**Kick-off: six-rotor inspection drone**

A state roads authority is tendering for a hexacopter with a steadied visible and thermal camera unit, to inspect bridges, culverts and slopes without road closures. We plan for 300 a year.

**What it must work with**
- The crews' own batteries: two 8S packs, 29.6 V nominal, 3.5 kg the pair, with XT90 plugs.
- 15-inch propellers, the class the pilots are trained on.
- 915 MHz control and 5.8 GHz video, with screw-on SMA rod antennas.
- microSD cards for full-size pictures, and USB-C for set-up.

**Targets**
- Mass without packs: 5.0 kg.
- Continuous electrical power: 4.1 kW.
- Full thrust at least 2.5 times take-off weight, for gusts under bridges.
- It travels ready to fly on a van shelf: at most 1,300 mm across, propellers at any angle, and 140 mm high without packs.
- The camera pans 80° each way, tilts from straight down to 25° above level, and holds its horizon when the aircraft rolls 35°. It turns at 100°/s.
- Heading stays within 5° at full continuous power.
- It lands on the crews' flat landing boards. No landing gear may show in the picture.
- It need only fly in dry weather.
- A depot must be able to change a propeller, motor or arm with hand tools and no soldering. The tender scores this heavily.

**Cost**
Aim for $3,000 ex works without packs, and no more than $20,000 of tooling. The order may not be repeated, so tooling must pay back in the first year.

**Making it**
Our shop welds, moulds plastics and rubber, mills, turns, folds sheet, routs board and prints in several materials. Regular suppliers cover castings, forgings, extrusions, pressings, springs, circuit boards, motors and electronics.

---

**1. What take-off mass asks of each rotor**

Take-off mass is 5.0 + 3.5 = 8.5 kg, or 83 N. Hover takes 14 N a rotor, and 2.5 times the weight takes 35 N. A motor strong enough for that peaks at about 46 N in still air, so 46 N at each motor is the frame's load case. For the packs I take 3.5 g: 3.5 × 9.81 × 3.5 = 120 N.

**2. Six discs on a van shelf**

The motors sit on a 400 mm radius. Neighbours are then 400 mm apart, which leaves 19 mm between 381 mm discs, and the swept width is 800 + 381 = 1,181 mm.

- Using the whole 1,300 mm would put the motors at 459.5 mm. The free arm grows from 252 to 311.5 mm, and bends 1.9 times as far.
- Folding arms would add six hinges with play, and the shelf doesn't need them.

**3. Arms: flat plate, not tube**

Round tubes resist twist better, but each needs machined clamps at both ends. At this cost aim a flat arm wins: one routed piece holds the motor seat, root and bolt holes.

- It is carbon-epoxy plate, 27 × 10 mm, widening to 32 mm at the root and 50 mm at the motor.
- Bending at 46 N: 46 × 252³ / (3 × 58,000 × 2,250) = 1.9 mm. An 8 mm plate would bend 3.7 mm.
- Stress across the two outer root holes: 46 × 260 / 427 mm³ = 28 MPa.
- Half the plies lie at ±45°, because a flat arm is weak in twist.

**4. A centre that clamps arms and carries packs**

Two 3 mm plates clamp the arms with six M3 bolts each. Between the innermost bolt and the outer pair, the thrust becomes 46 × 345 / 85 = 187 N, shared by two bolts. A hexagonal key with tongues sets the arms' angles.

A third plate stands 32 mm above the middle one and carries the packs on rubber pads. The bay between stays open: the aircraft flies only in dry weather, air cools the controllers, and the pack straps pass through.

**5. Rotor drive**

Each rotor is a bought 4220 outrunner, 380 rpm/V, with its own bearings. There is no reducer.

| | Torque |
|---|---|
| Hover, estimated | 0.38 N m |
| Motor, lasting: 23 A × 0.025 N m/A | 0.58 N m |
| Motor, peak: 50 A | 1.25 N m |

Six motors at 23 A and the packs' full 29.6 V would draw 4.1 kW. But these propellers already take 23 A at about 4,400 rpm, where the six draw only about 2 kW. The 80 A controllers are limited to 50 A.

The three-blade propellers are moulded in PA6-GF30. At 900 of each hand a year, two single-cavity moulds should pay back, but their price has yet to be set against that of bought propellers. They are the product's only moulds. An aluminium sleeve in each hub lets the nut clamp metal to metal.

**6. Camera ahead of the frame, not under it**

The gimbal reaches 85 mm below its mount at full roll. Under the belly it would need legs longer than that, with the shafts' tips 79 mm above the belly: 164 mm, over the 140 mm limit.

So a printed bracket carries it 162 mm ahead of the centre, from a deck 99 mm up. The front discs stay 44 mm clear of the deck. The gimbal clears the ground by nearly 14 mm, and 6 mm stick-on feet are enough on a flat board.

**7. Three gimbal axes**

Three like hollow-shaft motors, 23 × 12 mm, give 0.015 N m lasting and 0.03 N m peak at 120°/s. The head is estimated at 0.08 kg, and head and yoke together at 0.12 kg.

- **Yaw:** the head hangs 13 mm ahead of the axis. With the aircraft right on its side that is 0.08 × 9.81 × 0.013 = 0.010 N m. The yoke adds a little, and the roll motor behind takes about as much off.
- **Roll:** the motor can hold head and yoke 12 mm off balance. The yoke's legs differ by only 5 mm.
- **Pitch:** the motor can hold the head 19 mm off balance. The axis runs through the centre of its ball.

Links of 1.9 mm aluminium sheet join the motors. Pitch has a second bearing, a 686 floating in an O-ring, so the motor alone sets the axis. Pins stop each axis just beyond its range. Four rubber balls carry the gimbal, and two headed pins catch it if they tear.

**8. A compass beside 140 A**

Between the plates the compass would lie next to the controllers. I put it under the nose hood, about 110 mm from the nearest controller's centre. The hood is nylon, so the satellite receiver that the compass is built into can see the sky. The gimbal motors sense their own rotor poles, since encoder magnets would disturb the compass. The flight board corrects for pack current and gimbal angle.

**9. Leads**

- Each pack feeds an XT90 rated 90 A; at 4.1 kW it carries 70 A. Such a rating is commonly for short bursts, so the maker must confirm a lasting one, and the plug's heat at 70 A must be measured.
- Two 10 AWG pairs run to the distribution board, and a 12 AWG pair to each controller. On the distribution board, a 60 A fuse guards each controller's feed. It carries 4,100 / 29.6 / 6 = 23 A at full continuous power, and never more than the controller's 50 A limit unless something fails.
- Three 14 AWG leads run along each arm in a flat sleeve and end in a keyed plug.
- The leads of the roll motor, pitch motor and head pass through the hollow shafts. Their plugs measure 3.2 mm across corners and pass a 3.6 mm liner.

**Making**

- Plates, key and arms: routed carbon-epoxy plate. Inside corners suit the cutter's radius.
- Nose bracket, hood, antenna and inlet holders: sintered PA12. 300 sets don't pay for moulds.
- Gimbal plate, link and yoke: laser-cut 5052, with bends where needed.
- Head halves: milled 6061, because they are also the cameras' heat sink.
- Standoffs, spacers, sleeves, washers, anti-drop pins, pivot cups and trunnion: turned 6061.
- Pads, covers, cover retainers and face plate: cut from sheet. The lens bezel is routed from 6061 plate.
- Bought: motors, controllers, fuses, radios, cameras, gimbal motors and controller, bearing, dampers and fasteners. The three power and flight boards are made to our layout.

**Assembly**

1. Press the nuts into the bottom plate and stick on the feet.
2. Build the electronics on the loose middle plate.
3. Lay key, arms and spacers on the bottom plate, add the middle plate and bolt the roots.
4. Add standoffs, motors, antenna holders and power inlets.
5. Build head and gimbal, hang them on the nose bracket, add compass and hood, and slide the bracket over its standoffs.
6. Close the top plate, and add pads and antennas.
7. Balance the propellers with their sleeves in, and fit them.
8. Calibrate the compass with the rotors running on a tether.

**Service**

A propeller comes off with one nut. For a motor or arm, take off the top plate, unplug the motor and peel its stuck-on lead sleeve off the arm. An arm then needs its six root bolts out, plus a standoff bolt on the two side arms, and slides outward. At the rear, unscrew the pack leads first.

**Check against the brief**

The model that follows doesn't yet have the stronger motors and the wider camera tilt asked for below. Both hold up its release, and so do the costing and the fuse tests named at the end.

| Target | Verdict |
|---|---|
| 5.0 kg without packs | To be tested: the first aircraft must be weighed with the stronger motors, which could well take it over. Scaled up as below they would add 1.1 kg, so a type lighter for its torque must be found first, or mass saved elsewhere |
| 15-inch propellers, XT90, SMA, microSD, USB-C | Met |
| 4.1 kW continuous | Missed with these propellers: 4.1 kW takes about 37 A in each motor, over its lasting 23 A; controller cooling to be tested. The motors must last at 37 × 0.025 = 0.93 N m. The present six weigh 1.85 kg and, scaled up with torque, would add 1.85 × (0.93 / 0.58 − 1) = 1.1 kg, so a wider, flatter type with more torque for its mass must be sought |
| Thrust 2.5 × weight | To be tested; estimated 6 × 39 / 83 = 2.8 at the packs' current limit, but 6 × 39 / 94 = 2.49 if the motors add 1.1 kg, a miss; for this target they may add 1.0 kg at most |
| 1,300 mm across | Met: 1,181 mm |
| 140 mm high | Met: 120 mm |
| Pan, tilt and roll | Met looking ahead: ±90°, 90° down to 30° up, ±40°. Missed when panned 80° aside: there the aircraft's roll uses up the tilt, and a level view holds only to about 30° of roll. The pitch axis must reach 25 + 35 = 60° up and 90 + 35 = 125° down. The bezel's edge swings 27 mm from that axis and the yoke's back is only 25.5 mm away, so the yoke must be deeper; its own room to swing and the head lead's twist have to be worked out |
| 100°/s | Met: 120°/s |
| Heading within 5° | To be tested; estimated 3° after correction |
| Flat boards, no gear in view | Boards: met; screw heads clear the board by only 3.6 mm. View: not shown; at full pan the nearest foot is about 70 mm to the side of the lenses and 20 mm ahead of them, so the cameras' fields of view must be drawn from there |
| Dry weather only | Met; the open bay keeps no rain out |
| Depot repair without soldering | Met, with spare motors supplied with their plugs on |
| $3,000 and $20,000 tooling | Not costed; flat routed arms, printed brackets and only two moulds serve it. Price, tooling and its payback in the first year must be worked out before release |

Trade-offs, not all of them settled:

- The front propellers turn just above the lenses, so they cross the upper part of a level picture and spoil views upward. The brief asks for 25° above level: will the buyer take pictures shot through turning blades?
- The arms are estimated to ring at 37 and 83 Hz, which the rotors meet at 2,200 and 5,000 rpm. The controllers are set to step over both speeds. Heavier motors would lower both, and bring the upper one nearer to hover's 3,600 rpm, so they must be worked out again for the motors chosen.
- The live picture is analogue, in standard definition. Full-size pictures are only on the card.
- The motors' common feed has no fuse, since a blown one would drop the aircraft. A shorted controller could start a fire, so each controller's own feed has a 60 A fuse, which costs only one rotor when it blows. Two things are still to be tested. With a controller shorted on two full packs, the fuse must break their current and the flight board must stay awake. And the aircraft must land with that rotor dead, the opposite one idling and no hold on the heading.

design.py (build123d, millimetres) builds the pieces and their assembly, and ends with product, the parts list, where each made piece names the folder of its shop programs. Its other words: bodies: what moves as one, the first standing still; joins: how the copies of a body hold; joints: a tree, each at 0 in the pose drawn; stops: copies that meet at the end of a range; cables: drawn only; order: each copy with the way it comes from, and how far; show: about six seconds of the product at work; carries: the load of its use; yearly: how many are made in a year; spec: the ratings, loads, sizes and flows of such a product; drives: what moves each axis; tools: tool points with their payload; balances: it walks, flies, swims or balances. Part 1 of 3:

FILE: design.py
"""15-inch carbon plate hexacopter with a dual-sensor gimbal. The nose points to -y; it stands on its belly feet."""
from functools import cache
from math import acos, asin, cos, degrees, hypot, radians, sin, tan

from build123d import *


# ---------------------------------------------------------------- frame
ARMS = 6
SECTOR = 360 / ARMS
ROTOR_R = 400
FOOT_D, FOOT_H, FOOT_R = 12, 6, 103  # stick-on belly feet
PLATE_T, ARM_T, BAY_H = 3, 10, 32
ARM_Z = FOOT_H + PLATE_T
SEAT_Z = ARM_Z + ARM_T
FLOOR_Z = SEAT_Z + PLATE_T
TOP_Z = FLOOR_Z + BAY_H
# Plate outlines: apothem of the sides, radius at which a lobe starts, radius and half width of its tip, blend at its foot
BOTTOM_OUTLINE = (113, 116, 148, 17.5, 15)
MIDDLE_OUTLINE = (98.5, 97, 148, 16.5, 15)
TOP_OUTLINE = (113, 116, 122, 22.5, 2)
CORNER_R = 2
M2_CLEAR, M3_CLEAR, M4_CLEAR, PRESS_NUT_HOLE = 2.2, 3.2, 4.3, 4.2
ARM_W, ARM_ROOT_W, ARM_SEAT_D = 27, 32, 50
ARM_START, ARM_FLARE = 36, (148, 168)
ROOT_BOLTS = [(140, 11), (140, -11), (113, 0), (73, 0), (64, 0), (55, 0)]
KEY_BORE, TONGUE_W, TONGUE_END, KEY_PLAY = 54, 8, 45, 0.1
MOTOR_PCD, MOTOR_RELIEF = 30, 13  # 4 x M4 motor seat
SPACER_R, SPACER_D = 93, 6
STANDOFF_D, STANDOFF_THREAD, STANDOFF_DRILL = 5, 11, 13
SHORT_STANDOFF_R, SHORT_STANDOFF_ARMS = 93, (0, 3)
LONG_STANDOFF_R, LONG_STANDOFF_PITCH = 107, 32
LONG_STANDOFF_H = TOP_Z - ARM_Z
ANTENNA_SIDES, NOSE_SIDE = (30, 150), 270
ACCESS_D, DRIVER_D, VENT_D, VENT_R, STACK_VENT_D = 52, 7, 30, 64, 24  # access and cooling holes
FLOOR_VENT_D, FLOOR_VENT_R = 14, 50  # between the arms, from the bottom vents into the bay
PAD_T, PAD_EDGES = 1, (8, 71)
LONG_PAD = [(0, -66), (9, -66), (11, -48), (21, -24), (10, 4), (0, 6)]
SHORT_PAD = [(0, 12), (12, 14), (18, 28), (8, 52), (0, 50)]

# ---------------------------------------------------------------- rotor drive, heights above the arm's top face
ROTOR_PHASES = (31, 42, 34, 101, 33, 102)
MOTOR_D = 50
BASE_D, BASE_T, SCALLOP_R, BASE_SHOULDER_D = 44, 6, 9, 22
STATOR_D, STATOR_BORE, STATOR_Z, STATOR_H, SLOTS = 42, 19, 10, 20, 12
STATOR_TOP = STATOR_Z + STATOR_H
TOOTH_W, YOKE_D, SHOE_T, END_TURN, AIR_GAP = 3.6, 24, 1.1, 3, 0.3
RING_Z, RING_TOP = 8, 32
BELL_RIM, BELL_CROWN, BELL_BOSS_D, PROP_Z = 35, 39, 18, 41
BELL_CEILING = 34
VENTS, VENT_INNER, VENT_OUTER = 12, (13.5, 2.2), (18.3, 3.3)  # radius of the place, radius of the end
SHAFT_D, SHAFT_TIP, SHAFT_THREAD_Z = 6, 66, 49  # M6 propeller seat
SHAFT_END, COLLAR_D, SHAFT_PLAY = -3, 8.5, 0.04
LEAD_IN = 0.3
PROP_D, HUB_D, HUB_H, BLADES = 381, 21, 10, 3
HUB_BORE, HUB_SLEEVE_PRESS, HUB_SLEEVE_BORE = 12, 0.05, 6.02
DRAFT = 1
BLADE_LAND, BLADE_CAMBER, TIP_RADII = 0.8, 0.04, (7, 2.5)
# Sections from root to tip: radius, leading edge y, trailing edge y, their heights, thickness. The root is as wide as the hub allows, so its edges run into it.
BLADE_STATIONS = [(5, 9, -8, 5.5, 5, 6), (17, 10, -8.5, 9, 3.5, 5.2), (34.5, 14.5, -11, 12.5, 1.5, 4.5), (60.5, 17.5, -14, 15, 1, 4), (86.5, 18, -13.5, 15.5, 3, 3.5),
                  (112.5, 16, -11.5, 15.5, 6.5, 3), (138.5, 13, -9.5, 15, 9, 2.5), (164.5, 9.5, -7.5, 14.5, 10.5, 2), (PROP_D / 2, 5.5, -6, 14, 12, 1.5),
                  (200, 4, -5.5, 13.8, 12.4, 1.3)]  # the last lies beyond the tip
# Control points of the aerofoil: place along the chord, share of the thickness, share of the camber
AEROFOIL = [(0, 0, 0), (0.02, 0.9, 0.1), (0.25, 1.55, 1.4), (0.6, 0.75, 1.1), (1, 0, 0)]
WASHER_D, WASHER_TOP_D, WASHER_T, WASHER_BORE = 17, 13, 2, 6.2
SLEEVE_W, SLEEVE_H, SLEEVE_WALL, PHASE_D = 12, 4.8, 0.5, 3.5
# The lead sleeve's middle line along an arm: radius, offset, height of its underside, sideways slope
SLEEVE_WAY = [(374, 0, SEAT_Z, 0), (172, 0, SEAT_Z, 0), (149, 0, FLOOR_Z, 0), (120, -8.5, FLOOR_Z, 0.45)]

# ---------------------------------------------------------------- electronics bay
STACK_PITCH = 30.5  # standard M3 board stack
POWER_BOARD_D, POWER_BOARD_T, LOWER_SPACER_H, UPPER_SPACER_H = 84, 2, 4, 11
POWER_BOARD_Z = FLOOR_Z + LOWER_SPACER_H
POWER_BOARD_TOP = POWER_BOARD_Z + POWER_BOARD_T
OUTPUT_PADS = [(35, -10), (30.5, -21.5)]  # plus and minus for each arm
FUSE_AT, FUSE_SIZE, FUSE_CAP = (27, -13), (11, 6, 4.5), 2.5  # beside each arm's plus pad
INLET_PAD_R, INLET_PAD_ANGLES = 36, (56.5, 72.5, 116.5, 132.5)  # plus, minus, plus, minus
INLET_PAD_HOLE, OUTPUT_PAD_HOLE = 4.3, 2.8
POWER_PLUGS = {"video": 4.5, "flight": 184.5, "gimbal": 244.5}  # angles round the rim
FLIGHT_BOARD_R, FLIGHT_BOARD_T, GROMMET_LIP, GROMMET_HOLE = 33, 1.6, 2, 4.5
GROMMET_Z = POWER_BOARD_TOP + UPPER_SPACER_H
FLIGHT_BOARD_Z = GROMMET_Z + GROMMET_LIP
# Angle round the rim, and offset along that side
FLIGHT_PLUGS = {"video": (15, -4), "compass": (15, 4), "usb": (75, 0), "inlets": (135, -4), "receiver": (135, 4), "power": (195, 0), "nose": (255, 0), "gimbal": (315, 0)}
SIGNAL_PLUG = -15  # each speed controller's plug, from its arm
ESC_AT, ESC_SIZE, ESC_PAD_T, ESC_TAB = (70, -16), (44, 24, 9), 1, 6
ESC_SCREWS = [(-11, -7), (11, -7)]
PHASE_SOCKET, PHASE_SOCKET_Y, PHASE_PITCH, PHASE_PLUG_L, PHASE_NOSE_L = (9, 20, 8), 2, 6, 7, 6  # keyed three-pole plug, MR60 size
VTX_AT, VTX_SIZE, VTX_HOLES, VTX_FIN_H, FAN_SIZE = (69, 21), (26, 26, 11), 20, 6, (25, 7)
VTX_SCREWS = [(x * VTX_HOLES / 2, VTX_HOLES / 2) for x in (-1, 1)]
FAN_SCREWS = [(s * VTX_HOLES / 2, s * VTX_HOLES / 2) for s in (-1, 1)]
RECEIVER_AT, RECEIVER_SIZE, TAPE_T = (68, 18), (24, 14, 6), 1
INLET_X, INLET_Y, INLET_SIZE, INLET_PROUD, INLET_PINS = 22, 103, (22, 10, 20), 1.5, 11  # XT90
INLET_PLUS = 1  # an XT90's square end is plus and its chamfered end minus; here plus lies toward +x
INLET_Z = TOP_Z + PLATE_T + INLET_PROUD - INLET_SIZE[2]
INLET_EARS, INLET_EAR_Z, INLET_EAR_T, INLET_CUP, INLET_CUP_D = 31, 48, 3, 6, 6
INLET_BOARD_W, INLET_BOARD_FRONT, INLET_BOARD_BACK, INLET_BOARD_T, INLET_CUP_HOLE = 100, 67, 108, 2, 6.2
INLET_BOARD_Z = INLET_Z - INLET_BOARD_T
INLET_SIGNAL_X = -43  # the inlet board's signal socket, at its front edge
TERMINAL_Y, TERMINAL_PITCH, TERMINAL_SIZE = 74, 15, (12, 12, 4)  # M4 solder terminals for the pack leads
TERMINAL_GRID, TERMINAL_PIN, TERMINAL_PIN_HOLE = 4.435, (1.6, 2.5), 1.85  # the standard REDCUBE pattern
PACK_LEAD_D, LUG_D, LUG_T, LUG_BARREL_D, LUG_BARREL = 5, 8.5, 1, 6.5, (7.5, 15)  # M4 ring lug; where its barrel starts and ends
HOLDER_SCREWS, HOLDER_BACK, HOLDER_WALL, SHELF_FRONT, SHELF_PLAY = [(-12, 107), (12, 107)], 112, 3.5, 95, 0.5
PILLAR_AT, PILLAR_D, PILLAR_BEAM = (0, TERMINAL_Y), 8, (6, 4)  # carries the inlet board between its terminals
USB_Z, USB_BODY, USB_EARS, USB_FLANGE_T = 27, (11, 7, 14), 18, 1.5  # set-up port in the tail
ANTENNA_Z, ANTENNA_START, ANTENNA_JOINT, ANTENNA_TIP = 33, 111, 150, 267
ANTENNA_D, ANTENNA_TIP_D = 11, 8.5
SMA_D, SMA_PITCH, SMA_HOLE, SMA_THREAD, SMA_HEX, SMA_TAIL = 6.35, 25.4 / 36, 6.6, 11.5, 8, 8  # SMA, 1/4-36
TUBE_D, TUBE_BORE, WEB_T, SMA_POCKET_PLAY = 8.5, 5.4, 2.5, 0.3  # printed sleeves on the standoffs
TUBE_H, WEB_H, FOOT_BOSS_D = LONG_STANDOFF_H - 0.5, 18, 8
PILOT_D, LARGE_PILOT_D, PILOT_DEPTH = 1.8, 2.3, 9  # for 2.2 and 2.9 mm thread-forming screws

# ---------------------------------------------------------------- nose
NOSE_W, NOSE_BACK, NOSE_WALL, GUSSET_T = 61, -113.3, 3, 2.5
DECK_Z, DECK_T, DECK_FRONT, DECK_BACK = 99, 3, -184.5, -126
HOOD_Z = DECK_Z + DECK_T
GUSSET = [(NOSE_BACK, 41), (-143, 70), (-172, 83), (DECK_FRONT, DECK_Z)]  # the knee clears the yoke at full yaw and roll
NOSE_SHOULDER, NOSE_COVE, NOSE_LIP_R = 85, 2, 0.9
HOOD_H, HOOD_TOP_W, HOOD_TOP_FRONT, HOOD_WALL, HOOD_BLEND = 18, 31, -166, 1.6, 1.5
HOOD_SCREWS, HOOD_PEGS = [(-21, -137), (21, -137)], [(-12, -177), (12, -177)]  # the screws lie behind the gimbal
PILOT_Z, PILOT_Y, PILOT_W, PILOT_LENS_D = 109, -162, 14, 6  # 14 mm piloting camera
# The satellite receiver holds the compass. A mast lifts it into the hood's upper rear corner, away from the power wiring and from the gimbal's motors
GPS_Y, GPS_SIZE = -138, (18, 18, 6)
MAST_H, MAST_WALL, MAST_RIM, MAST_PLAY = 8, 1.6, 2.5, 0.3
MAST_TOP = HOOD_Z + MAST_H
NOSE_PORT_Z, NOSE_PORT, DECK_PORTS, DECK_PORT = 42, (16, 9), (15, -140), (9, 4.5)  # cable ways
NOSE_LEADS, NOSE_LANE, GUIDE_Y, GUIDE_Z = 5, 2.4, -119.5, 70  # the nose leads run side by side through a guide on the wall

# ---------------------------------------------------------------- gimbal
GIMBAL_Y, GIMBAL_YAW = -162, 9
HEAD_AHEAD, HEAD_Z = 13, 44
LINK_T, LINK_BEND_R = 1.9, 2
DAMPER_H, DAMPER_D, DAMPER_NECK, DAMPER_HEAD, DAMPER_PITCH = 10, 10, 4.5, (7, 1.5), (40, 26)
YAW_PLATE = (50, 38)
YAW_PLATE_Z = DECK_Z - DAMPER_H - LINK_T
DROP_PINS, DROP_PIN_D, DROP_HOLE, DROP_HEAD, DROP_PLAY, DROP_THREAD = [(-19.5, -4), (19.5, -4)], 4, 7, (9, 1.5), 2, 6  # anti-drop pins
DROP_PIN_L = DAMPER_H + LINK_T + DROP_PLAY
GM_D, GM_L, GM_BASE, GM_BORE, GM_PCD, GM_THREAD = 23, 12, 3, 4, 14, 2.6  # gimbal motor
YAW_LINK_Z = YAW_PLATE_Z - GM_L - LINK_T
YOKE_BACK, YOKE_NEAR, YOKE_FAR, YOKE_H, YOKE_CHAMFER = 12.5, 25, 20, 16, 7
YAW_LINK_BACK = YOKE_BACK + LINK_T + GM_L
YAW_LINK_W, YAW_LINK_CHAMFER, LINK_PORT = 22, 12, 5.5
YAW_RANGE, ROLL_RANGE, PITCH_RANGE, OVERRUN = (-90, 90), (-40, 40), (-30, 90), 5  # the stops lie a little beyond the controller's ranges
STOP_R, STOP_D, STOP_EAR_D = 14.5, 4.2, 9  # self-clinching standoffs as stop pins
# The yaw link's pin is short: it passes 4.4 under the anti-drop pin's head, and the gimbal can rise only 2.9 on its dampers
STOP_L, YAW_STOP_L, ROLL_STOP_L, PITCH_STOP_L = 12, 6, 16, 10
BUSH_D, BUSH_BORE, BUSH_FLANGE = 5.3, 4.5, (7, 0.5)
CUP_D, CUP_H, CUP_FLOOR, CUP_BORE, COVER_D, COVER_T, RETAINER_T = 22, 3.8, 1, 18.5, 19.5, 1, 0.91
HEAD_R, HEAD_HALF, HEAD_FRONT = 21, 15, 17
HEAD_MOTOR_FACE, MOTOR_PILOT_PLAY = YOKE_NEAR - GM_L, 0.1
HEAD_SCREWS, HEAD_SCREW_SEAT, HEAD_SCREW_BORE, HEAD_THREAD = [(8.5, -14.5), (8.5, 14.5)], 4, 4.2, 7
HEAD_DOWELS, DOWEL, DOWEL_DEPTH, DOWEL_FIT = [(-13.5, 0), (16.5, 0)], (2.5, 6), 4, 0.02  # tight in the motor half, free in the other
FACE, FACE_R, BEZEL_W, BEZEL_T, BEZEL_CHAMFER = (26, 38), 7.5, 1.8, 2.5, 0.4
LENS_D, LENS_Z = 9, 9.5
MODULE_W, MODULE_FRONT, MODULE_BACK, MODULE_CHAMFER, MODULE_PLAY = 14, -10, 4, 1.2, 0.1
VIDEO_BOARD, VIDEO_BOARD_Y, ENCODER, ENCODER_X = (17, 1.2, 18), 10, (9, 1.2, 9), -5.5
# Two screws from behind draw the video board's posts onto the shell's wall, which squeezes the heat pad by a fifth
VIDEO_POST_D, VIDEO_POST_H, VIDEO_SCREWS, VIDEO_SCREW_WALL, HEAT_PAD_T = 4, 2, [(ENCODER_X, -6.8), (ENCODER_X, 6.8)], 2, 1
HEAT_WALL_Y = VIDEO_BOARD_Y + VIDEO_BOARD[1] + VIDEO_POST_H
HARNESS_D, HARNESS_SOCKET_X, HARNESS_CLIP_X, CAMERA_SOCKETS = 1.4, -7.5, -0.5, [(1.5, -6), (1.5, 6)]  # on the video board's front
POCKET_R, BOARD_BAY_H, MOTOR_WALL, BEARING_WALL, REBATE_DEPTH = 2.1, 22, 2, 6, 3.8
PITCH_BEARING, RACE_PRESS = (6, 13, 5, 8.2), 0.002  # 686: bore, outside, width, inner ring
# The far bearing floats in an O-ring, and the trunnion in wide holes of the yoke, so that the motor alone sets the pitch axis
FLOAT_BORE, O_RING, O_RING_GROOVE, FLOAT_HOLE = 13.8, (12.5, 1.5), (15.5, 2), 3.2
O_RING_X = HEAD_HALF - PITCH_BEARING[2] / 2
TRUNNION_T, TRUNNION_BORE, TRUNNION_SLOT = 4, 4.2, (4.6, 2.6)
LINER_D, LINER_BORE, LINER_L = 4.3, 3.6, 8
GIMBAL_BOARD, GIMBAL_BOARD_PITCH, GIMBAL_BOARD_HOLE, GIMBAL_SPACER_H = (26, 34, 1.2), 20, 8, 3
# Ten-way micro-coaxial plugs of 0.25 pitch, as length, width and height: 3.2 across corners, they pass the 3.6 liner and the 4 shafts end-on
SLIM_PLUG, SLIM_NOSE, SLIM_SOCKET, SLIM_KEY = (2.5, 3, 1.1), (2.5, 2.6, 0.8), (3, 4.2, 2), 0.3
GIMBAL_SOCKET_R, YAW_SOCKET_X, YAW_LEAD_PORT, NOSE_SOCKET = 7, -9.5, (-15.5, 5), (13, 3.4, 2.9)
CARD, CARD_SOCKET, CARD_PROUD = (11, 15, 0.8), (13, 12, 1.8), 3.5  # microSD card, pulled out forward from under the deck
GIMBAL_BOARD_Z = YAW_PLATE_Z + LINK_T + GIMBAL_SPACER_H

UP = (Align.CENTER, Align.CENTER, Align.MIN)
DOWN = (Align.CENTER, Align.CENTER, Align.MAX)


def turned(points, angle):
    """Points of the plan, turned about the centre."""
    c, s = cos(radians(angle)), sin(radians(angle))
    return [(x * c - y * s, x * s + y * c) for x, y in points]


def round_the_frame(points, start=0):
    return [p for k in range(ARMS) for p in turned(points, start + SECTOR * k)]


def square(pitch_x, pitch_y=None):
    return [(x * pitch_x / 2, y * (pitch_y or pitch_x) / 2) for x in (-1, 1) for y in (-1, 1)]


def circle_of(count, diameter, start=0):
    return [turned([(diameter / 2, 0)], start + 360 / count * k)[0] for k in range(count)]


def shifted(points, by):
    return [(x + by[0], y + by[1]) for x, y in points]


ROOT_HOLES = round_the_frame(ROOT_BOLTS)
SPACER_HOLES = round_the_frame([(SPACER_R, 0)], SECTOR / 2)
SHORT_STANDOFF_HOLES = [turned([(SHORT_STANDOFF_R, 0)], SECTOR * k)[0] for k in SHORT_STANDOFF_ARMS]
LONG_STANDOFF_HOLES = [p for side in (*ANTENNA_SIDES, NOSE_SIDE) for p in turned([(LONG_STANDOFF_R, s * LONG_STANDOFF_PITCH / 2) for s in (-1, 1)], side)]
ESC_HOLES = round_the_frame(shifted(ESC_SCREWS, ESC_AT))
VTX_PLATE_HOLES = shifted(VTX_SCREWS, VTX_AT)
DRIVER_HOLES = ESC_HOLES[1::2] + VTX_PLATE_HOLES[1:]  # the inner screws are reached through the vents
BRACKET_HOLES = [turned([(LONG_STANDOFF_R, 0)], side)[0] for side in (*ANTENNA_SIDES, NOSE_SIDE)]
STACK_HOLES = square(STACK_PITCH)
INLET_PADS = [turned([(INLET_PAD_R, 0)], angle)[0] for angle in INLET_PAD_ANGLES]
INLET_POLES = [(x, pole) for x in (INLET_X, -INLET_X) for pole in (INLET_PLUS, -INLET_PLUS)]  # in the order of the pads
INLET_CUPS = [(x + pole * INLET_PINS / 2, INLET_Y) for x, pole in INLET_POLES]
TERMINALS = [(x + pole * TERMINAL_PITCH / 2, TERMINAL_Y) for x, pole in INLET_POLES]
TERMINAL_PINS = [(x * TERMINAL_GRID, y * TERMINAL_GRID) for x in (-1, 0, 1) for y in (-1, 0, 1) if x or y]
VENT_HOLES = round_the_frame([(VENT_R, 0)], SECTOR / 2)
FLOOR_VENTS = round_the_frame([(FLOOR_VENT_R, 0)], SECTOR / 2)
MOTOR_HOLES = circle_of(4, MOTOR_PCD, 45)
GM_HOLES = circle_of(3, GM_PCD)
DAMPER_HOLES = square(*DAMPER_PITCH)
# Yaw: the link's pin meets two pins of the plate. Roll: a pin under the motor meets the yoke's edge. Pitch: a pin of the far leg runs in a rebate of the head.
YAW_STOP = YAW_RANGE[1] + OVERRUN
YAW_STOP_HOLES = [turned([(STOP_R, 0)], s * (YAW_STOP + 2 * degrees(asin(STOP_D / 2 / STOP_R))))[0] for s in (-1, 1)]
ROLL_STOP = degrees(acos((YOKE_H + STOP_D) / 2 / STOP_R))
PITCH_STOPS = (PITCH_RANGE[0] - OVERRUN, PITCH_RANGE[1] + OVERRUN)
PITCH_PIN = turned([(STOP_R, 0)], sum(PITCH_STOPS) / 2)[0]  # behind and above the pitch axis


def lathe_section(points):
    """A half section through the z axis, from (radius, z) corners."""
    with BuildSketch(Plane.XZ) as section:
        Polygon(*points, align=None)
    return section.sketch


def holes(points, diameter):
    """Through holes along z, in the part that is being built."""
    with Locations(*points):
        Hole(diameter / 2)


# ================================================================ carbon plates
def plate_outline(apothem, lobe_start, lobe_end, lobe_half, blend):
    """A hexagon with a lobe over each arm."""
    half = (apothem - lobe_start * cos(radians(SECTOR / 2))) / sin(radians(SECTOR / 2))
    with BuildSketch() as outline:
        Polygon(*round_the_frame([(lobe_start, -half), (lobe_end, -lobe_half), (lobe_end, lobe_half), (lobe_start, half)]), align=None)
        feet, tips = outline.vertices().group_by(lambda v: Vector(v).length > lobe_end)
        fillet(feet, blend)
        fillet(tips, CORNER_R)
    return outline.sketch


def make_bottom_plate():
    with BuildPart() as plate:
        extrude(plate_outline(*BOTTOM_OUTLINE), PLATE_T, dir=(0, 0, 1))
        holes(ROOT_HOLES + SPACER_HOLES, PRESS_NUT_HOLE)
        holes(SHORT_STANDOFF_HOLES + LONG_STANDOFF_HOLES + HOLDER_SCREWS + BRACKET_HOLES, M3_CLEAR)
        holes(DRIVER_HOLES, DRIVER_D)
        holes([(0, 0)], ACCESS_D)
        holes(VENT_HOLES, VENT_D)
    return plate.part


def make_middle_plate():
    with BuildPart() as plate:
        extrude(plate_outline(*MIDDLE_OUTLINE), PLATE_T, dir=(0, 0, 1))
        holes(ROOT_HOLES + SPACER_HOLES + SHORT_STANDOFF_HOLES + STACK_HOLES + ESC_HOLES, M3_CLEAR)
        holes(VTX_PLATE_HOLES, M2_CLEAR)
        holes([(0, 0)], STACK_VENT_D)
        holes(FLOOR_VENTS, FLOOR_VENT_D)
    return plate.part


def make_top_plate():
    with BuildPart() as plate:
        extrude(plate_outline(*TOP_OUTLINE), PLATE_T, dir=(0, 0, 1))
        holes(SHORT_STANDOFF_HOLES + LONG_STANDOFF_HOLES, M3_CLEAR)
        with BuildSketch():
            with Locations((-INLET_X, INLET_Y), (INLET_X, INLET_Y)):
                RectangleRounded(INLET_SIZE[0] + 0.6, INLET_SIZE[1] + 0.6, CORNER_R)
        extrude(amount=PLATE_T, mode=Mode.SUBTRACT)
    return plate.part


def make_arm():
    """The origin is the aircraft's centre; the arm runs along +x."""
    flank = 16  # degrees at which the neck opens to the motor seat
    touch = turned([(0, ARM_SEAT_D / 2)], flank)[0]
    neck = ROTOR_R + touch[0] - (touch[1] - ARM_W / 2) / tan(radians(flank))
    side = [(ARM_START, (TONGUE_W + KEY_PLAY) / 2), (ARM_START, ARM_ROOT_W / 2), (ARM_FLARE[0], ARM_ROOT_W / 2), (ARM_FLARE[1], ARM_W / 2), (neck, ARM_W / 2), (ROTOR_R + touch[0], touch[1])]
    slot_end = (TONGUE_END + 1, side[0][1])
    with BuildPart() as arm:
        with BuildSketch() as outline:
            with BuildLine():
                Polyline(*reversed(side), slot_end, (slot_end[0], -slot_end[1]), *[(x, -y) for x, y in side])
                ThreePointArc((side[-1][0], -side[-1][1]), (ROTOR_R + ARM_SEAT_D / 2, 0), side[-1])
            make_face()
            fillet(outline.vertices().filter_by_position(Axis.X, 0, ARM_START + 1), 3)
            fillet(outline.vertices().filter_by_position(Axis.X, TONGUE_END, TONGUE_END + 2), 2.5)
            fillet(outline.vertices().filter_by_position(Axis.X, ARM_FLARE[0] - 1, neck + 1), 20)
        extrude(amount=ARM_T, dir=(0, 0, 1))
        holes(ROOT_BOLTS + [(SHORT_STANDOFF_R, 0)], M3_CLEAR)
        holes(shifted(MOTOR_HOLES, (ROTOR_R, 0)), M4_CLEAR)
        holes([(ROTOR_R, 0)], MOTOR_RELIEF)
    return arm.part


def make_root_key():
    """A hexagonal ring whose tongues clock the arms."""
    flat = ARM_START - KEY_PLAY
    with BuildPart() as key:
        with BuildSketch() as outline:
            Polygon(*round_the_frame([(flat, -TONGUE_W / 2), (TONGUE_END, -TONGUE_W / 2), (TONGUE_END, TONGUE_W / 2), (flat, TONGUE_W / 2), (flat, flat * tan(radians(SECTOR / 2)))]), align=None)
            fillet(outline.vertices(), 2.5)
        extrude(amount=ARM_T, dir=(0, 0, 1))
        holes([(0, 0)], KEY_BORE)
    return key.part


def grip_pad(corners):
    with BuildPart() as pad:
        with BuildSketch() as outline:
            Polygon(*corners, align=None)
            fillet(outline.vertices(), 1.5)
        extrude(amount=PAD_T, dir=(0, 0, 1))
    return pad.part


def make_long_pad():
    return grip_pad(LONG_PAD)


def make_short_pad():
    return grip_pad(SHORT_PAD)


def standoff(length):
    """Round, tapped M3 at both ends."""
    r = STANDOFF_D / 2
    end = [(0, STANDOFF_DRILL + 0.75), (1.25, STANDOFF_DRILL), (1.25, STANDOFF_THREAD), (1.5, STANDOFF_THREAD), (1.5, 0), (r - 0.2, 0), (r, 0.2)]
    with BuildPart() as post:
        revolve(lathe_section(end + [(x, length - z) for x, z in reversed(end)]), Axis.Z)
    return post.part


def make_long_standoff():
    return standoff(LONG_STANDOFF_H)


def make_short_standoff():
    return standoff(BAY_H)


def make_plate_spacer():
    with BuildPart() as spacer:
        Cylinder(SPACER_D / 2, ARM_T, align=UP)
        chamfer(spacer.edges().filter_by(GeomType.CIRCLE), 0.2)
        Hole(M3_CLEAR / 2)
    return spacer.part


# ================================================================ rotor drive
def make_motor_base():
    """The bought motor's foot: a cross with four M4 holes, and the tube that holds its bearings and stator."""
    r, tube, bore = BASE_D / 2, STATOR_BORE / 2, (SHAFT_D + SHAFT_PLAY) / 2
    with BuildPart() as base:
        revolve(lathe_section([(bore, 0), (r - 0.5, 0), (r, 0.5), (r, BASE_T - 1), (r - 1, BASE_T), (BASE_SHOULDER_D / 2, BASE_T), (BASE_SHOULDER_D / 2, STATOR_Z),
                               (tube, STATOR_Z), (tube, STATOR_TOP), (bore, STATOR_TOP)]), Axis.Z)
        holes(circle_of(4, BASE_D), 2 * SCALLOP_R)
        holes(MOTOR_HOLES, 4)
    return base.part


def make_stator_core():
    with BuildPart() as core:
        with BuildSketch(Plane.XY.offset(STATOR_Z)):
            Circle(STATOR_D / 2)
            Circle(STATOR_D / 2 - SHOE_T, mode=Mode.SUBTRACT)
            with PolarLocations(STATOR_D / 2, SLOTS, 180 / SLOTS):
                Rectangle(4, 2, mode=Mode.SUBTRACT)
            with PolarLocations(0, SLOTS):
                Rectangle((STATOR_D - SHOE_T) / 2, TOOTH_W, align=(Align.MIN, Align.CENTER))
            Circle(YOKE_D / 2)
            Circle(STATOR_BORE / 2, mode=Mode.SUBTRACT)
        extrude(amount=STATOR_H)
    return core.part


def make_stator_winding():
    middle = STATOR_Z + STATOR_H / 2
    with BuildPart() as coil:
        for r, width in ((YOKE_D / 2 + 0.3, 6.2), (STATOR_D / 2 - SHOE_T - 0.7, 9.4)):
            with BuildSketch(Plane.YZ.offset(r)):
                with Locations((0, middle)):
                    RectangleRounded(width, STATOR_H + 2 * END_TURN, 0.45 * width)
        loft()
        with Locations((0, 0, middle)):
            Box(STATOR_D, TOOTH_W, STATOR_H, mode=Mode.SUBTRACT)
    with BuildPart() as winding:
        with PolarLocations(0, SLOTS):
            add(coil.part)
        revolve(lathe_section([(11.4, 7.6), (13, 7.6), (13, 9), (11.4, 9)]), Axis.Z)  # the links between the coils
    return winding.part


def bell_vent():
    with BuildSketch() as vent:
        for place, radius in (VENT_INNER, VENT_OUTER):
            with Locations((place, 0)):
                Circle(radius)
        (a, ra), (b, rb) = VENT_INNER, VENT_OUTER
        s = (rb - ra) / (b - a)
        flank = [(a - ra * s, ra * (1 - s * s) ** 0.5), (b - rb * s, rb * (1 - s * s) ** 0.5)]
        Polygon(*[(x, -y) for x, y in flank], *reversed(flank), align=None)
    return vent.sketch


def make_bell():
    """The bought motor's rotor: a vented crown on a steel ring with its fourteen magnets."""
    r, boss, gap = MOTOR_D / 2, BELL_BOSS_D / 2, STATOR_D / 2 + AIR_GAP
    inside = [(SHAFT_D / 2, PROP_Z), (SHAFT_D / 2, BELL_CEILING), (gap + 1, BELL_CEILING), (gap + 1, STATOR_TOP), (gap, STATOR_TOP), (gap, STATOR_Z), (r - 1.7, STATOR_Z), (r - 1.7, RING_Z)]
    ring = [(r - LEAD_IN, RING_Z), (r, RING_Z + LEAD_IN), (r, RING_TOP - 0.2), (r - 0.2, RING_TOP), (r, RING_TOP + 0.2)]
    crown = [(r, BELL_RIM), (r - 1.5, BELL_RIM + 1.5), (boss + 1, BELL_CROWN), (boss, BELL_CROWN + 1), (boss, PROP_Z)]
    with BuildPart() as bell:
        revolve(lathe_section(inside + ring + crown), Axis.Z)
        with BuildSketch(Plane.XY.offset(BELL_CEILING)):
            with PolarLocations(0, VENTS):
                add(bell_vent())
        extrude(amount=PROP_Z - BELL_CEILING, mode=Mode.SUBTRACT)
    return bell.part


def make_shaft():
    """The bought motor's shaft, with its collar above the bearings and its retainer below."""
    r, collar = SHAFT_D / 2, COLLAR_D / 2
    with BuildPart() as shaft:
        revolve(lathe_section([(0, SHAFT_END), (collar, SHAFT_END), (collar, 0), (r, 0), (r, STATOR_TOP), (collar, STATOR_TOP), (collar, BELL_CEILING), (r, BELL_CEILING),
                               (r, SHAFT_TIP - 0.7), (r - 0.7, SHAFT_TIP), (0, SHAFT_TIP)]), Axis.Z)
    return shaft.part


def aerofoil(station, hand, side):
    """Control points (y, z) of a section's back (side 1), mean line (0) or face (-1)."""
    _, lead, trail, lead_z, trail_z, thick = station
    return [(hand * (lead + (trail - lead) * s), lead_z + (trail_z - lead_z) * s + BLADE_CAMBER * (lead - trail) * camber + side * (BLADE_LAND + (thick - BLADE_LAND) * share) / 2)
            for s, share, camber in AEROFOIL]


def propeller(hand):
    """hand 1 turns counterclockwise seen from above. The hub's underside lies on z = 0; the mould parts at its middle."""
    with BuildPart() as blade:
        for station in BLADE_STATIONS:
            back, face = aerofoil(station, hand, 1), aerofoil(station, hand, -1)
            with BuildSketch(Plane.YZ.offset(station[0])):
                with BuildLine():
                    Bezier(*back)
                    Line(back[-1], face[-1])
                    Bezier(*reversed(face))
                    Line(face[0], back[0])
                make_face()
        loft()
        with BuildSketch() as tip:
            Rectangle(BLADE_STATIONS[-1][0] + 5, 20, align=(Align.MIN, Align.CENTER))
            with BuildSketch(mode=Mode.SUBTRACT) as keep:
                (_, lead, trail, *_), end = BLADE_STATIONS[-2], PROP_D / 2 - 0.2
                Polygon((0, hand * 45), (0, hand * -40), (end, hand * (trail + 0.1)), (end, hand * (lead - 0.1)), align=None)
                for y, radius in zip((lead, trail), TIP_RADII):
                    fillet(keep.vertices().sort_by_distance((end, hand * y))[0], radius)
        extrude(amount=2 * HUB_H, mode=Mode.SUBTRACT)
    lean = tan(radians(DRAFT))
    with BuildPart() as prop:
        r = HUB_D / 2
        revolve(lathe_section([(0, 0), (r - lean * HUB_H / 2, 0), (r, HUB_H / 2), (r - lean * HUB_H / 2, HUB_H), (0, HUB_H)]), Axis.Z)
        with PolarLocations(0, BLADES):
            add(blade.part)
        Hole(HUB_BORE / 2)
    return prop.part


def make_propeller_ccw():
    return propeller(1)


def make_propeller_cw():
    return propeller(-1)


def make_propeller_sleeve():
    """Knurled and pressed into the hub. The nut clamps it on the bell, metal to metal, and it drives the hub."""
    with BuildPart() as sleeve:
        Cylinder((HUB_BORE + HUB_SLEEVE_PRESS) / 2, HUB_H, align=UP)
        chamfer(sleeve.edges().filter_by(GeomType.CIRCLE), LEAD_IN)
        Hole(HUB_SLEEVE_BORE / 2)
    return sleeve.part


def make_propeller_washer():
    with BuildPart() as washer:
        revolve(lathe_section([(WASHER_BORE / 2, 0), (WASHER_D / 2, 0), (WASHER_D / 2, WASHER_T / 2), (WASHER_TOP_D / 2, WASHER_T), (WASHER_BORE / 2, WASHER_T)]), Axis.Z)
    return washer.part


def make_lead_sleeve():
    """Flat braid round a motor's three leads: along the arm, up onto the middle plate and aside of the middle bolt."""
    way = [((u, v, z + SLEEVE_H / 2), (-1, -slope, 0)) for u, v, z, slope in SLEEVE_WAY]
    with BuildPart() as sleeve:
        with BuildLine() as path:
            Line(way[0][0], way[1][0])
            for (a, ta), (b, tb) in zip(way[1:], way[2:]):
                third = (a[0] - b[0]) / 3
                Bezier(a, Vector(a) + Vector(ta) * third, Vector(b) - Vector(tb) * third, b)
        with BuildSketch(Plane(way[0][0], x_dir=(0, 1, 0), z_dir=(1, 0, 0))):
            SlotOverall(SLEEVE_W, SLEEVE_H)
            SlotOverall(SLEEVE_W - 2 * SLEEVE_WALL, SLEEVE_H - 2 * SLEEVE_WALL, mode=Mode.SUBTRACT)
        sweep(path=path.wire())
    return sleeve.part


# ================================================================ electronics bay
def make_power_board():
    with BuildPart() as board:
        Cylinder(POWER_BOARD_D / 2, POWER_BOARD_T, align=UP)
        holes(STACK_HOLES, M3_CLEAR)
        holes(INLET_PADS, INLET_PAD_HOLE)
        holes(round_the_frame(OUTPUT_PADS), OUTPUT_PAD_HOLE)
    return board.part


def make_controller_fuse():
    """Soldered on the power board, in the plus way to one speed controller."""
    length, width, height = FUSE_SIZE
    with BuildPart() as body:
        Box(length, width - 0.6, height - 0.3, align=UP)
        with GridLocations(length - FUSE_CAP, 0, 2, 1):
            Box(FUSE_CAP, width, height, align=UP)
    return body.part


def flight_board_corners():
    return circle_of(12, 2 * FLIGHT_BOARD_R / cos(radians(15)))


def make_flight_board():
    with BuildPart() as board:
        with BuildSketch():
            Polygon(*flight_board_corners(), align=None)
        extrude(amount=FLIGHT_BOARD_T)
        holes(STACK_HOLES, GROMMET_HOLE)
    return board.part


def make_inlet_board():
    """Both inlets are soldered into it; it switches and measures each pack. The origin is the aircraft's centre."""
    with BuildPart() as board:
        with Locations((0, INLET_BOARD_FRONT)):
            Box(INLET_BOARD_W, INLET_BOARD_BACK - INLET_BOARD_FRONT, INLET_BOARD_T, align=(Align.CENTER, Align.MIN, Align.MIN))
        holes(INLET_CUPS, INLET_CUP_HOLE)
        holes(TERMINALS, M4_CLEAR)
        holes([pin for terminal in TERMINALS for pin in shifted(TERMINAL_PINS, terminal)], TERMINAL_PIN_HOLE)
        holes([PILLAR_AT], M3_CLEAR)
    return board.part


def make_lead_terminal():
    with BuildPart() as terminal:
        Box(*TERMINAL_SIZE, align=UP)
        Hole(2)
        with Locations(*TERMINAL_PINS):
            Cylinder(TERMINAL_PIN[0] / 2, TERMINAL_PIN[1], align=DOWN)
    return terminal.part


LUG_MOUTH = (0, -LUG_BARREL[1], LUG_T - LUG_BARREL_D / 2)


def make_lead_lug():
    """Its sleeved barrel points along -y and hangs below the tongue, beyond the board's edge."""
    start, end = LUG_BARREL
    with BuildPart() as lug:
        Cylinder(LUG_D / 2, LUG_T, align=UP)
        Box(LUG_BARREL_D - 1, start + 1, LUG_T, align=(Align.CENTER, Align.MAX, Align.MIN))
        Hole(M4_CLEAR / 2)
        with Locations(Plane(LUG_MOUTH, z_dir=(0, -1, 0))):
            Cylinder(LUG_BARREL_D / 2, end - start, align=DOWN)
            Hole(PACK_LEAD_D / 2, end - start - 1.5)
    return lug.part


def make_controller_pad():
    with BuildPart() as pad:
        with BuildSketch():
            RectangleRounded(*ESC_SIZE[:2], 2)
        extrude(amount=ESC_PAD_T)
        holes(ESC_SCREWS, M3_CLEAR)
    return pad.part


ESC_BOARD_TOP = POWER_BOARD_TOP - FLOOR_Z - ESC_PAD_T
PHASE_MOUTH = Pos(ESC_SIZE[0] / 2 - ESC_TAB + PHASE_SOCKET[0], PHASE_SOCKET_Y, ESC_BOARD_TOP - 0.8)


def phase_nose(grip=0):
    """The keyed part of a motor's plug, which goes into the socket along -x."""
    with BuildPart() as nose:
        with BuildSketch(Plane.YZ) as section:
            Rectangle(PHASE_SOCKET[1] - 2 + grip, PHASE_SOCKET[2] - 2 + grip)
            chamfer(section.vertices().group_by(Axis.X)[0], 1.5)
        extrude(amount=-PHASE_NOSE_L)
    return nose.part


def make_speed_controller():
    """A board between a base plate and a finned sink; supply pads on top of the inner tab, the motor's socket on the outer one."""
    length, width, height = ESC_SIZE
    with BuildPart() as esc:
        Box(length - 2 * ESC_TAB, width, height, align=UP)
        with Locations((0, 0, height)):
            with GridLocations(0, 3, 1, 7):
                Box(length, 1.6, 2.2, align=DOWN, mode=Mode.SUBTRACT)
        with Locations((0, 0, ESC_BOARD_TOP)):
            Box(length, width, 1.6, align=DOWN)
        with Locations((ESC_TAB / 2 - length / 2, 0, ESC_BOARD_TOP)):
            Box(3, 5, height - ESC_BOARD_TOP, align=UP)  # signal socket
        with Locations(PHASE_MOUTH):
            Box(*PHASE_SOCKET, align=(Align.MAX, Align.CENTER, Align.CENTER))
            add(phase_nose(), mode=Mode.SUBTRACT)
        with Locations(*ESC_SCREWS):
            Cylinder(1.5, 5, align=UP, mode=Mode.SUBTRACT)
    return esc.part


def make_motor_plug():
    with BuildPart() as plug:
        Box(PHASE_PLUG_L, *PHASE_SOCKET[1:], align=(Align.MIN, Align.CENTER, Align.CENTER))
        fillet(plug.edges().filter_by(Axis.X), 1.5)
        add(phase_nose(0.05))
    return plug.part


def make_video_transmitter():
    length, width, height = VTX_SIZE
    with BuildPart() as vtx:
        with BuildSketch():
            RectangleRounded(length, width, 2)
        extrude(amount=height)
        with Locations((0, 0, height)):
            with GridLocations(2.8, 0, 6, 1):
                Box(1.8, width, VTX_FIN_H, align=DOWN, mode=Mode.SUBTRACT)
            with Locations(*FAN_SCREWS):
                Hole(1, 4)
        with Locations(*VTX_SCREWS):
            Cylinder(1, 4, align=UP, mode=Mode.SUBTRACT)
    return vtx.part


def make_fan():
    """Blows down into the transmitter's fins."""
    side, height = FAN_SIZE
    with BuildPart() as fan:
        with BuildSketch():
            RectangleRounded(side, side, 2)
        extrude(amount=height)
        Hole(side / 2 - 1)
        holes(square(VTX_HOLES), M2_CLEAR)
        Cylinder(side / 4, height - 0.5, align=UP)
        with PolarLocations(0, 2):
            Box(side - 1, 1.2, 1, align=UP)
        with Locations((0, 0, height / 2 + 0.5)):
            with PolarLocations(side / 3, 7):
                Box(side / 5, 5, 0.5, rotation=(40, 0, 0))
    return fan.part


def make_receiver():
    with BuildPart() as receiver:
        Box(*RECEIVER_SIZE, align=UP)
        fillet(receiver.edges().filter_by(Axis.X), 1)
    return receiver.part


def tape(length, width):
    with BuildPart() as pad:
        Box(length, width, TAPE_T, align=UP)
    return pad.part


def make_sleeve(height, outside=6, bore=M3_CLEAR):
    with BuildPart() as spacer:
        Cylinder(outside / 2, height, align=UP)
        Hole(bore / 2)
    return spacer.part


def make_grommet():
    top = GROMMET_LIP + FLIGHT_BOARD_T
    with BuildPart() as grommet:
        revolve(lathe_section([(1.55, 0), (3.25, 0), (3.25, GROMMET_LIP), (GROMMET_HOLE / 2, GROMMET_LIP), (GROMMET_HOLE / 2, top), (3.25, top), (3.25, top + GROMMET_LIP), (1.55, top + GROMMET_LIP)]), Axis.Z)
    return grommet.part


def make_inlet():
    """XT90 panel plug: a keyed shroud round two pins, two ears, solder cups below."""
    length, width, height = INLET_SIZE
    with BuildPart() as inlet:
        with BuildSketch():
            RectangleRounded(length, width, CORNER_R)
        extrude(amount=height)
        with BuildSketch(Plane.XY.offset(INLET_EAR_Z - INLET_Z)):
            SlotCenterToCenter(INLET_EARS, width - 2)
        extrude(amount=INLET_EAR_T)
        with BuildSketch(Plane.XY.offset(height)) as mouth:
            Rectangle(length - 2.4, width - 2.4)
            chamfer(mouth.vertices().sort_by(Axis((0, 0, 0), (INLET_PLUS, 0, 0)))[:2], 2)  # the minus end
        extrude(amount=-11, mode=Mode.SUBTRACT)
        with Locations(*[(s * INLET_PINS / 2, 0, -INLET_CUP) for s in (-1, 1)]):
            Cylinder(2.25, height + INLET_CUP - 1.5, align=UP)
            Cylinder(INLET_CUP_D / 2, INLET_CUP, align=UP)
        holes([(s * INLET_EARS / 2, 0) for s in (-1, 1)], 2.5)
    return inlet.part


def make_usb_socket():
    """A USB-C panel socket; its flange lies on z = 0 and its mouth looks along +z."""
    with BuildPart() as socket:
        Box(*USB_BODY, align=DOWN)
        with BuildSketch():
            SlotCenterToCenter(USB_EARS, USB_BODY[1])
        extrude(amount=USB_FLANGE_T)
        holes([(s * USB_EARS / 2, 0) for s in (-1, 1)], 2.5)
        with BuildSketch(Plane.XY.offset(USB_FLANGE_T)):
            SlotOverall(8.4, 2.6)
            Rectangle(6.7, 0.7, mode=Mode.SUBTRACT)
        extrude(amount=-6.2, mode=Mode.SUBTRACT)
    return socket.part

def make_inlet_holder():
    """Stands on the bottom plate and takes the push of plugging in. The inlets, on their board, slide into its shelf from the front; it also carries the USB socket."""
    back, span, shelf = HOLDER_BACK, 2 * INLET_X + INLET_EARS + 8, INLET_Z + SHELF_PLAY
    beam_top = INLET_BOARD_Z - 1
    with BuildPart() as holder:
        with BuildSketch(Plane.XZ.offset(-back)):
            side = [(20, ARM_Z), (20, FLOOR_Z + 4), (span / 2, shelf), (span / 2, INLET_EAR_Z)]
            Polygon(*side, *[(-x, z) for x, z in reversed(side)], align=None)
        extrude(amount=HOLDER_WALL)
        with Locations((0, back - 5, ARM_Z)):
            Box(40, 10, 12, align=UP)
            Box(USB_EARS + 6, 10, beam_top - ARM_Z, align=UP)
        with BuildSketch(Plane.XZ.offset(-back)):
            with Locations((0, USB_Z)):
                Rectangle(USB_BODY[0] + 0.6, USB_BODY[1] + 0.6)
                with GridLocations(USB_EARS, 0, 2, 1):
                    Circle(PILOT_D / 2)
        extrude(amount=10, mode=Mode.SUBTRACT)
        with Locations((*PILLAR_AT, beam_top)):
            Box(PILLAR_BEAM[0], back - PILLAR_AT[1], PILLAR_BEAM[1], align=(Align.CENTER, Align.MIN, Align.MAX))
        with Locations((*PILLAR_AT, INLET_BOARD_Z)):
            Cylinder(PILLAR_D / 2, INLET_BOARD_Z - FLOOR_Z, align=DOWN)
            Hole(LARGE_PILOT_D / 2, PILOT_DEPTH)
        with BuildSketch(Plane.XY.offset(shelf)) as forks:
            with Locations((0, back)):
                Rectangle(span, back - SHELF_FRONT, align=(Align.CENTER, Align.MAX))
            with Locations(*[(x, back - HOLDER_WALL) for x in (-INLET_X, INLET_X)]):
                Rectangle(INLET_SIZE[0] + 0.6, back - SHELF_FRONT, align=(Align.CENTER, Align.MAX), mode=Mode.SUBTRACT)
            chamfer(forks.vertices().group_by(Axis.Y)[0], 1)
        extrude(amount=INLET_EAR_Z - shelf)
        with Locations(*[(x + s * INLET_EARS / 2, INLET_Y, INLET_EAR_Z) for x in (-INLET_X, INLET_X) for s in (-1, 1)]):
            Cylinder(PILOT_D / 2, 7.5, align=DOWN, mode=Mode.SUBTRACT)
        with Locations(*[(x, y, ARM_Z) for x, y in HOLDER_SCREWS]):
            Cylinder(LARGE_PILOT_D / 2, PILOT_DEPTH, align=UP, mode=Mode.SUBTRACT)
    return holder.part


def make_antenna_holder():
    """Slides over two standoffs and is screwed down by its foot; the flanged web carries the SMA socket, whose hexagon lies in a pocket."""
    middle = ANTENNA_Z - ARM_Z
    with BuildPart() as holder:
        Cylinder(FOOT_BOSS_D / 2, middle - WEB_H / 2, align=UP)
        Cylinder(LARGE_PILOT_D / 2, PILOT_DEPTH, align=UP, mode=Mode.SUBTRACT)
        with Locations(*[(0, 0, middle + s * (WEB_H - WEB_T) / 2) for s in (-1, 1)]):
            Box(FOOT_BOSS_D + 0.2, LONG_STANDOFF_PITCH, WEB_T)
        with Locations((0, 0, middle)):
            Box(WEB_T, LONG_STANDOFF_PITCH, WEB_H)
            Cylinder(SMA_HOLE / 2, WEB_T, rotation=(0, 90, 0), mode=Mode.SUBTRACT)
        with BuildSketch(Plane((-WEB_T / 2, 0, middle), x_dir=(0, 0, 1), z_dir=(-1, 0, 0))):
            Rectangle(WEB_H - WEB_T, SMA_HEX + 2 * WEB_T)
            RegularPolygon((SMA_HEX + SMA_POCKET_PLAY) / 2, 6, major_radius=False, mode=Mode.SUBTRACT)
        extrude(amount=WEB_T)
        with GridLocations(0, LONG_STANDOFF_PITCH, 1, 2):
            Cylinder(TUBE_D / 2, TUBE_H, align=UP)
            Hole(TUBE_BORE / 2)
    return holder.part


def make_antenna_socket():
    with BuildPart() as socket:
        with BuildSketch():
            RegularPolygon(SMA_HEX / 2, 6, major_radius=False)
        extrude(amount=-2)
        Cylinder(SMA_D / 2, SMA_THREAD, align=UP)
        Cylinder(2, SMA_TAIL, align=DOWN)
    return socket.part


ANTENNA_SOCKET_R = LONG_STANDOFF_R - WEB_T / 2
ANTENNA_THREAD = ANTENNA_SOCKET_R + SMA_THREAD - ANTENNA_START


def make_antenna():
    r, tip, joint, length = ANTENNA_D / 2, ANTENNA_TIP_D / 2, ANTENNA_JOINT - ANTENNA_START, ANTENNA_TIP - ANTENNA_START
    with BuildPart() as antenna:
        revolve(lathe_section([(0, ANTENNA_THREAD), (SMA_D / 2, ANTENNA_THREAD), (SMA_D / 2, 0), (r - 0.5, 0), (r, 0.5), (r, joint - 0.6), (r - 0.7, joint - 0.6),
                               (r - 0.7, joint + 0.6), (r - 0.2, joint + 0.6), (tip, length), (0, length)]), Axis.Z)
        fillet(antenna.edges().group_by(Axis.Z)[-1], 2.5)
    return antenna.part


# ================================================================ nose
def make_nose_bracket():
    """A wall on two standoffs, and two gussets that carry the deck out over the gimbal."""
    back = [(DECK_FRONT, HOOD_Z), (DECK_BACK, HOOD_Z), (NOSE_BACK, NOSE_SHOULDER)]
    front = NOSE_BACK - NOSE_WALL
    with BuildPart() as bracket:
        with BuildSketch(Plane.YZ):
            Polygon(*back, (NOSE_BACK, FOOT_H), (front, FOOT_H), (front, NOSE_SHOULDER - 1), (DECK_BACK - 1.5, DECK_Z), (DECK_FRONT, DECK_Z), align=None)
        extrude(amount=NOSE_W / 2, both=True)
        for x in (-NOSE_W / 2, NOSE_W / 2 - GUSSET_T):
            with BuildSketch(Plane.YZ.offset(x)):
                Polygon(*GUSSET, *back, align=None)
            extrude(amount=GUSSET_T, dir=(1, 0, 0))
        fillet(bracket.edges().filter_by(Axis.Y).filter_by_position(Axis.Z, DECK_Z - 0.1, DECK_Z + 0.1), NOSE_COVE)
        fillet(bracket.edges().filter_by(Axis.X).group_by(Axis.Z)[-1].sort_by(Axis.Y)[0], NOSE_LIP_R)
        posts = [(s * LONG_STANDOFF_PITCH / 2, -LONG_STANDOFF_R) for s in (-1, 1)]
        with BuildSketch(Plane.XY.offset(ARM_Z)):
            with Locations(*posts):
                Circle(TUBE_D / 2 + 0.5)
                Rectangle(TUBE_D + 1, -front - LONG_STANDOFF_R, align=(Align.CENTER, Align.MAX))
                Circle(TUBE_BORE / 2, mode=Mode.SUBTRACT)
        extrude(amount=TUBE_H)
        with Locations((0, -LONG_STANDOFF_R, ARM_Z)):  # foot for the screw that holds it down
            with Locations((0, FOOT_BOSS_D / 2)):
                Box(LONG_STANDOFF_PITCH - TUBE_D, FOOT_BOSS_D / 2 - LONG_STANDOFF_R - front, PILOT_DEPTH + 2, align=(Align.CENTER, Align.MAX, Align.MIN))
            Cylinder(LARGE_PILOT_D / 2, PILOT_DEPTH, align=UP, mode=Mode.SUBTRACT)
        # ears for the piloting camera
        with BuildSketch(Plane.YZ):
            with Locations((PILOT_Y, PILOT_Z)):
                Circle(4)
                Rectangle(8, PILOT_Z - HOOD_Z, align=(Align.CENTER, Align.MAX))
                Circle(M2_CLEAR / 2, mode=Mode.SUBTRACT)
        extrude(amount=PILOT_W / 2 + 2, both=True)
        with Locations((0, PILOT_Y, HOOD_Z)):
            Box(PILOT_W, 10, HOOD_H, align=UP, mode=Mode.SUBTRACT)
        # the satellite receiver's mast, open at the back; its rim squares the compass to the frame
        seat, from_back = (GPS_SIZE[0] + 2 * MAST_PLAY, GPS_SIZE[1] + MAST_PLAY), (Align.CENTER, Align.MAX, Align.MIN)
        with Locations((0, GPS_Y + GPS_SIZE[1] / 2, HOOD_Z)):
            Box(seat[0] + 2 * MAST_WALL, seat[1] + MAST_WALL, MAST_H + MAST_RIM, align=from_back)
            Box(*seat, MAST_H - MAST_WALL, align=from_back, mode=Mode.SUBTRACT)
            with Locations((0, 0, MAST_H)):
                Box(*seat, MAST_RIM, align=from_back, mode=Mode.SUBTRACT)
        chamfer(bracket.edges(Select.LAST).group_by(Axis.Z)[-1], LEAD_IN)
        with Locations(*[(x, GIMBAL_Y + y, HOOD_Z) for x, y in DAMPER_HOLES]):
            CounterBoreHole(DAMPER_NECK / 2, DAMPER_HEAD[0] / 2 + 0.4, DECK_T - LINK_T, DECK_T)
        with Locations(*[(x, y, HOOD_Z) for x, y in HOOD_SCREWS + HOOD_PEGS]):
            Hole(1.25, DECK_T)
        with Locations(*[(x, GIMBAL_Y + y, DECK_Z) for x, y in DAMPER_HOLES]):  # lead-in for the barbs
            Cone(DAMPER_NECK / 2 + 0.5, DAMPER_NECK / 2, 0.5, align=UP, mode=Mode.SUBTRACT)
        with Locations(*[(x, GIMBAL_Y + y, HOOD_Z) for x, y in DROP_PINS]):
            Hole(M2_CLEAR / 2 + 0.1, DECK_T)
        with BuildSketch(Plane.XY.offset(DECK_Z)):
            with Locations(*[(s * DECK_PORTS[0], DECK_PORTS[1]) for s in (-1, 1)]):
                SlotOverall(*DECK_PORT, rotation=90)
        extrude(amount=DECK_T, mode=Mode.SUBTRACT)
        with BuildSketch(Plane.XY.offset(GUIDE_Z)):  # the leads go in one by one through its slit
            with Locations((0, GUIDE_Y)):
                with Locations((0, front - GUIDE_Y)):
                    Rectangle(NOSE_LEADS * NOSE_LANE + 4, front - GUIDE_Y + 2.5, align=(Align.CENTER, Align.MAX))
                SlotOverall(NOSE_LEADS * NOSE_LANE, 2, mode=Mode.SUBTRACT)
                Rectangle(1.5, 3, align=(Align.CENTER, Align.MAX), mode=Mode.SUBTRACT)
        extrude(amount=2, both=True)
        with BuildSketch(Plane.XZ.offset(-NOSE_BACK)):
            with Locations((0, NOSE_PORT_Z)):
                SlotOverall(*NOSE_PORT)
        extrude(amount=NOSE_WALL, mode=Mode.SUBTRACT)
    return bracket.part


def hood_form(wall):
    """A frustum with an upright back and blended edges; with a wall, the room inside it."""
    slant = wall * 1.35
    with BuildPart() as form:
        for z, width, front in ((0, NOSE_W, DECK_FRONT + 1), (HOOD_H, HOOD_TOP_W, HOOD_TOP_FRONT)):
            with BuildSketch(Plane.XY.offset(z)):
                with Locations((0, DECK_BACK - wall)):
                    Rectangle(width - 2 * slant, DECK_BACK - front - wall - slant, align=(Align.CENTER, Align.MAX))
        loft(ruled=True)
        if wall:
            split(bisect_by=Plane.XY.offset(HOOD_H - wall), keep=Keep.BOTTOM)
        else:
            fillet(form.edges() - form.edges().group_by(Axis.Z)[0], HOOD_BLEND)
    return form.part


def make_hood():
    with BuildPart() as hood:
        add(hood_form(0))
        add(hood_form(HOOD_WALL), mode=Mode.SUBTRACT)
        with Locations(*HOOD_SCREWS, *HOOD_PEGS):
            Cylinder(2.7, HOOD_H, align=UP)
        add(hood_form(0), mode=Mode.INTERSECT)
        with Locations(*HOOD_PEGS):
            Cone(0.8, 1, DECK_T - 0.5, align=DOWN)
        with Locations(*HOOD_SCREWS):
            Cylinder(PILOT_D / 2, 7.5, align=UP, mode=Mode.SUBTRACT)
        with BuildSketch(Plane.XZ.offset(-PILOT_Y)):
            with Locations((0, PILOT_Z - HOOD_Z)):
                Circle(PILOT_LENS_D / 2 + 0.3)
        extrude(amount=30, mode=Mode.SUBTRACT)
    return hood.part


def make_piloting_camera():
    with BuildPart() as camera:
        Box(PILOT_W, 10, PILOT_W - 1)
        Cylinder(PILOT_LENS_D / 2, 13, rotation=(90, 0, 0), align=UP)
        for s in (-1, 1):
            with Locations(Plane((s * PILOT_W / 2, 0, 0), z_dir=(s, 0, 0))):
                Hole(1, 3.5)
    return camera.part


def make_satellite_receiver():
    length, width, height = GPS_SIZE
    with BuildPart() as gps:
        Box(length, width, height - 2, align=UP)
        Box(length - 3, width - 3, height, align=UP)
    return gps.part


# ================================================================ gimbal
def make_damper():
    """A hollow rubber ball with a neck and a barb at each end; z = 0 is its middle."""
    h, neck, (head, barb) = DAMPER_H / 2, DAMPER_NECK / 2, DAMPER_HEAD
    end = [(3.5, h), (neck, h), (neck, h + LINK_T), (head / 2, h + LINK_T), (neck - 0.2, h + LINK_T + barb), (1.2, h + LINK_T + barb), (1.2, h - 1.5)]
    with BuildPart() as damper:
        with BuildSketch(Plane.XZ):
            with BuildLine():
                for s in (-1, 1):
                    Polyline(*[(r, s * z) for r, z in end])
                ThreePointArc((3.5, -h), (DAMPER_D / 2, 0), (3.5, h))
                ThreePointArc((1.2, 1.5 - h), (DAMPER_D / 2 - 1.3, 0), (1.2, h - 1.5))
            make_face()
        revolve(axis=Axis.Z)
    return damper.part
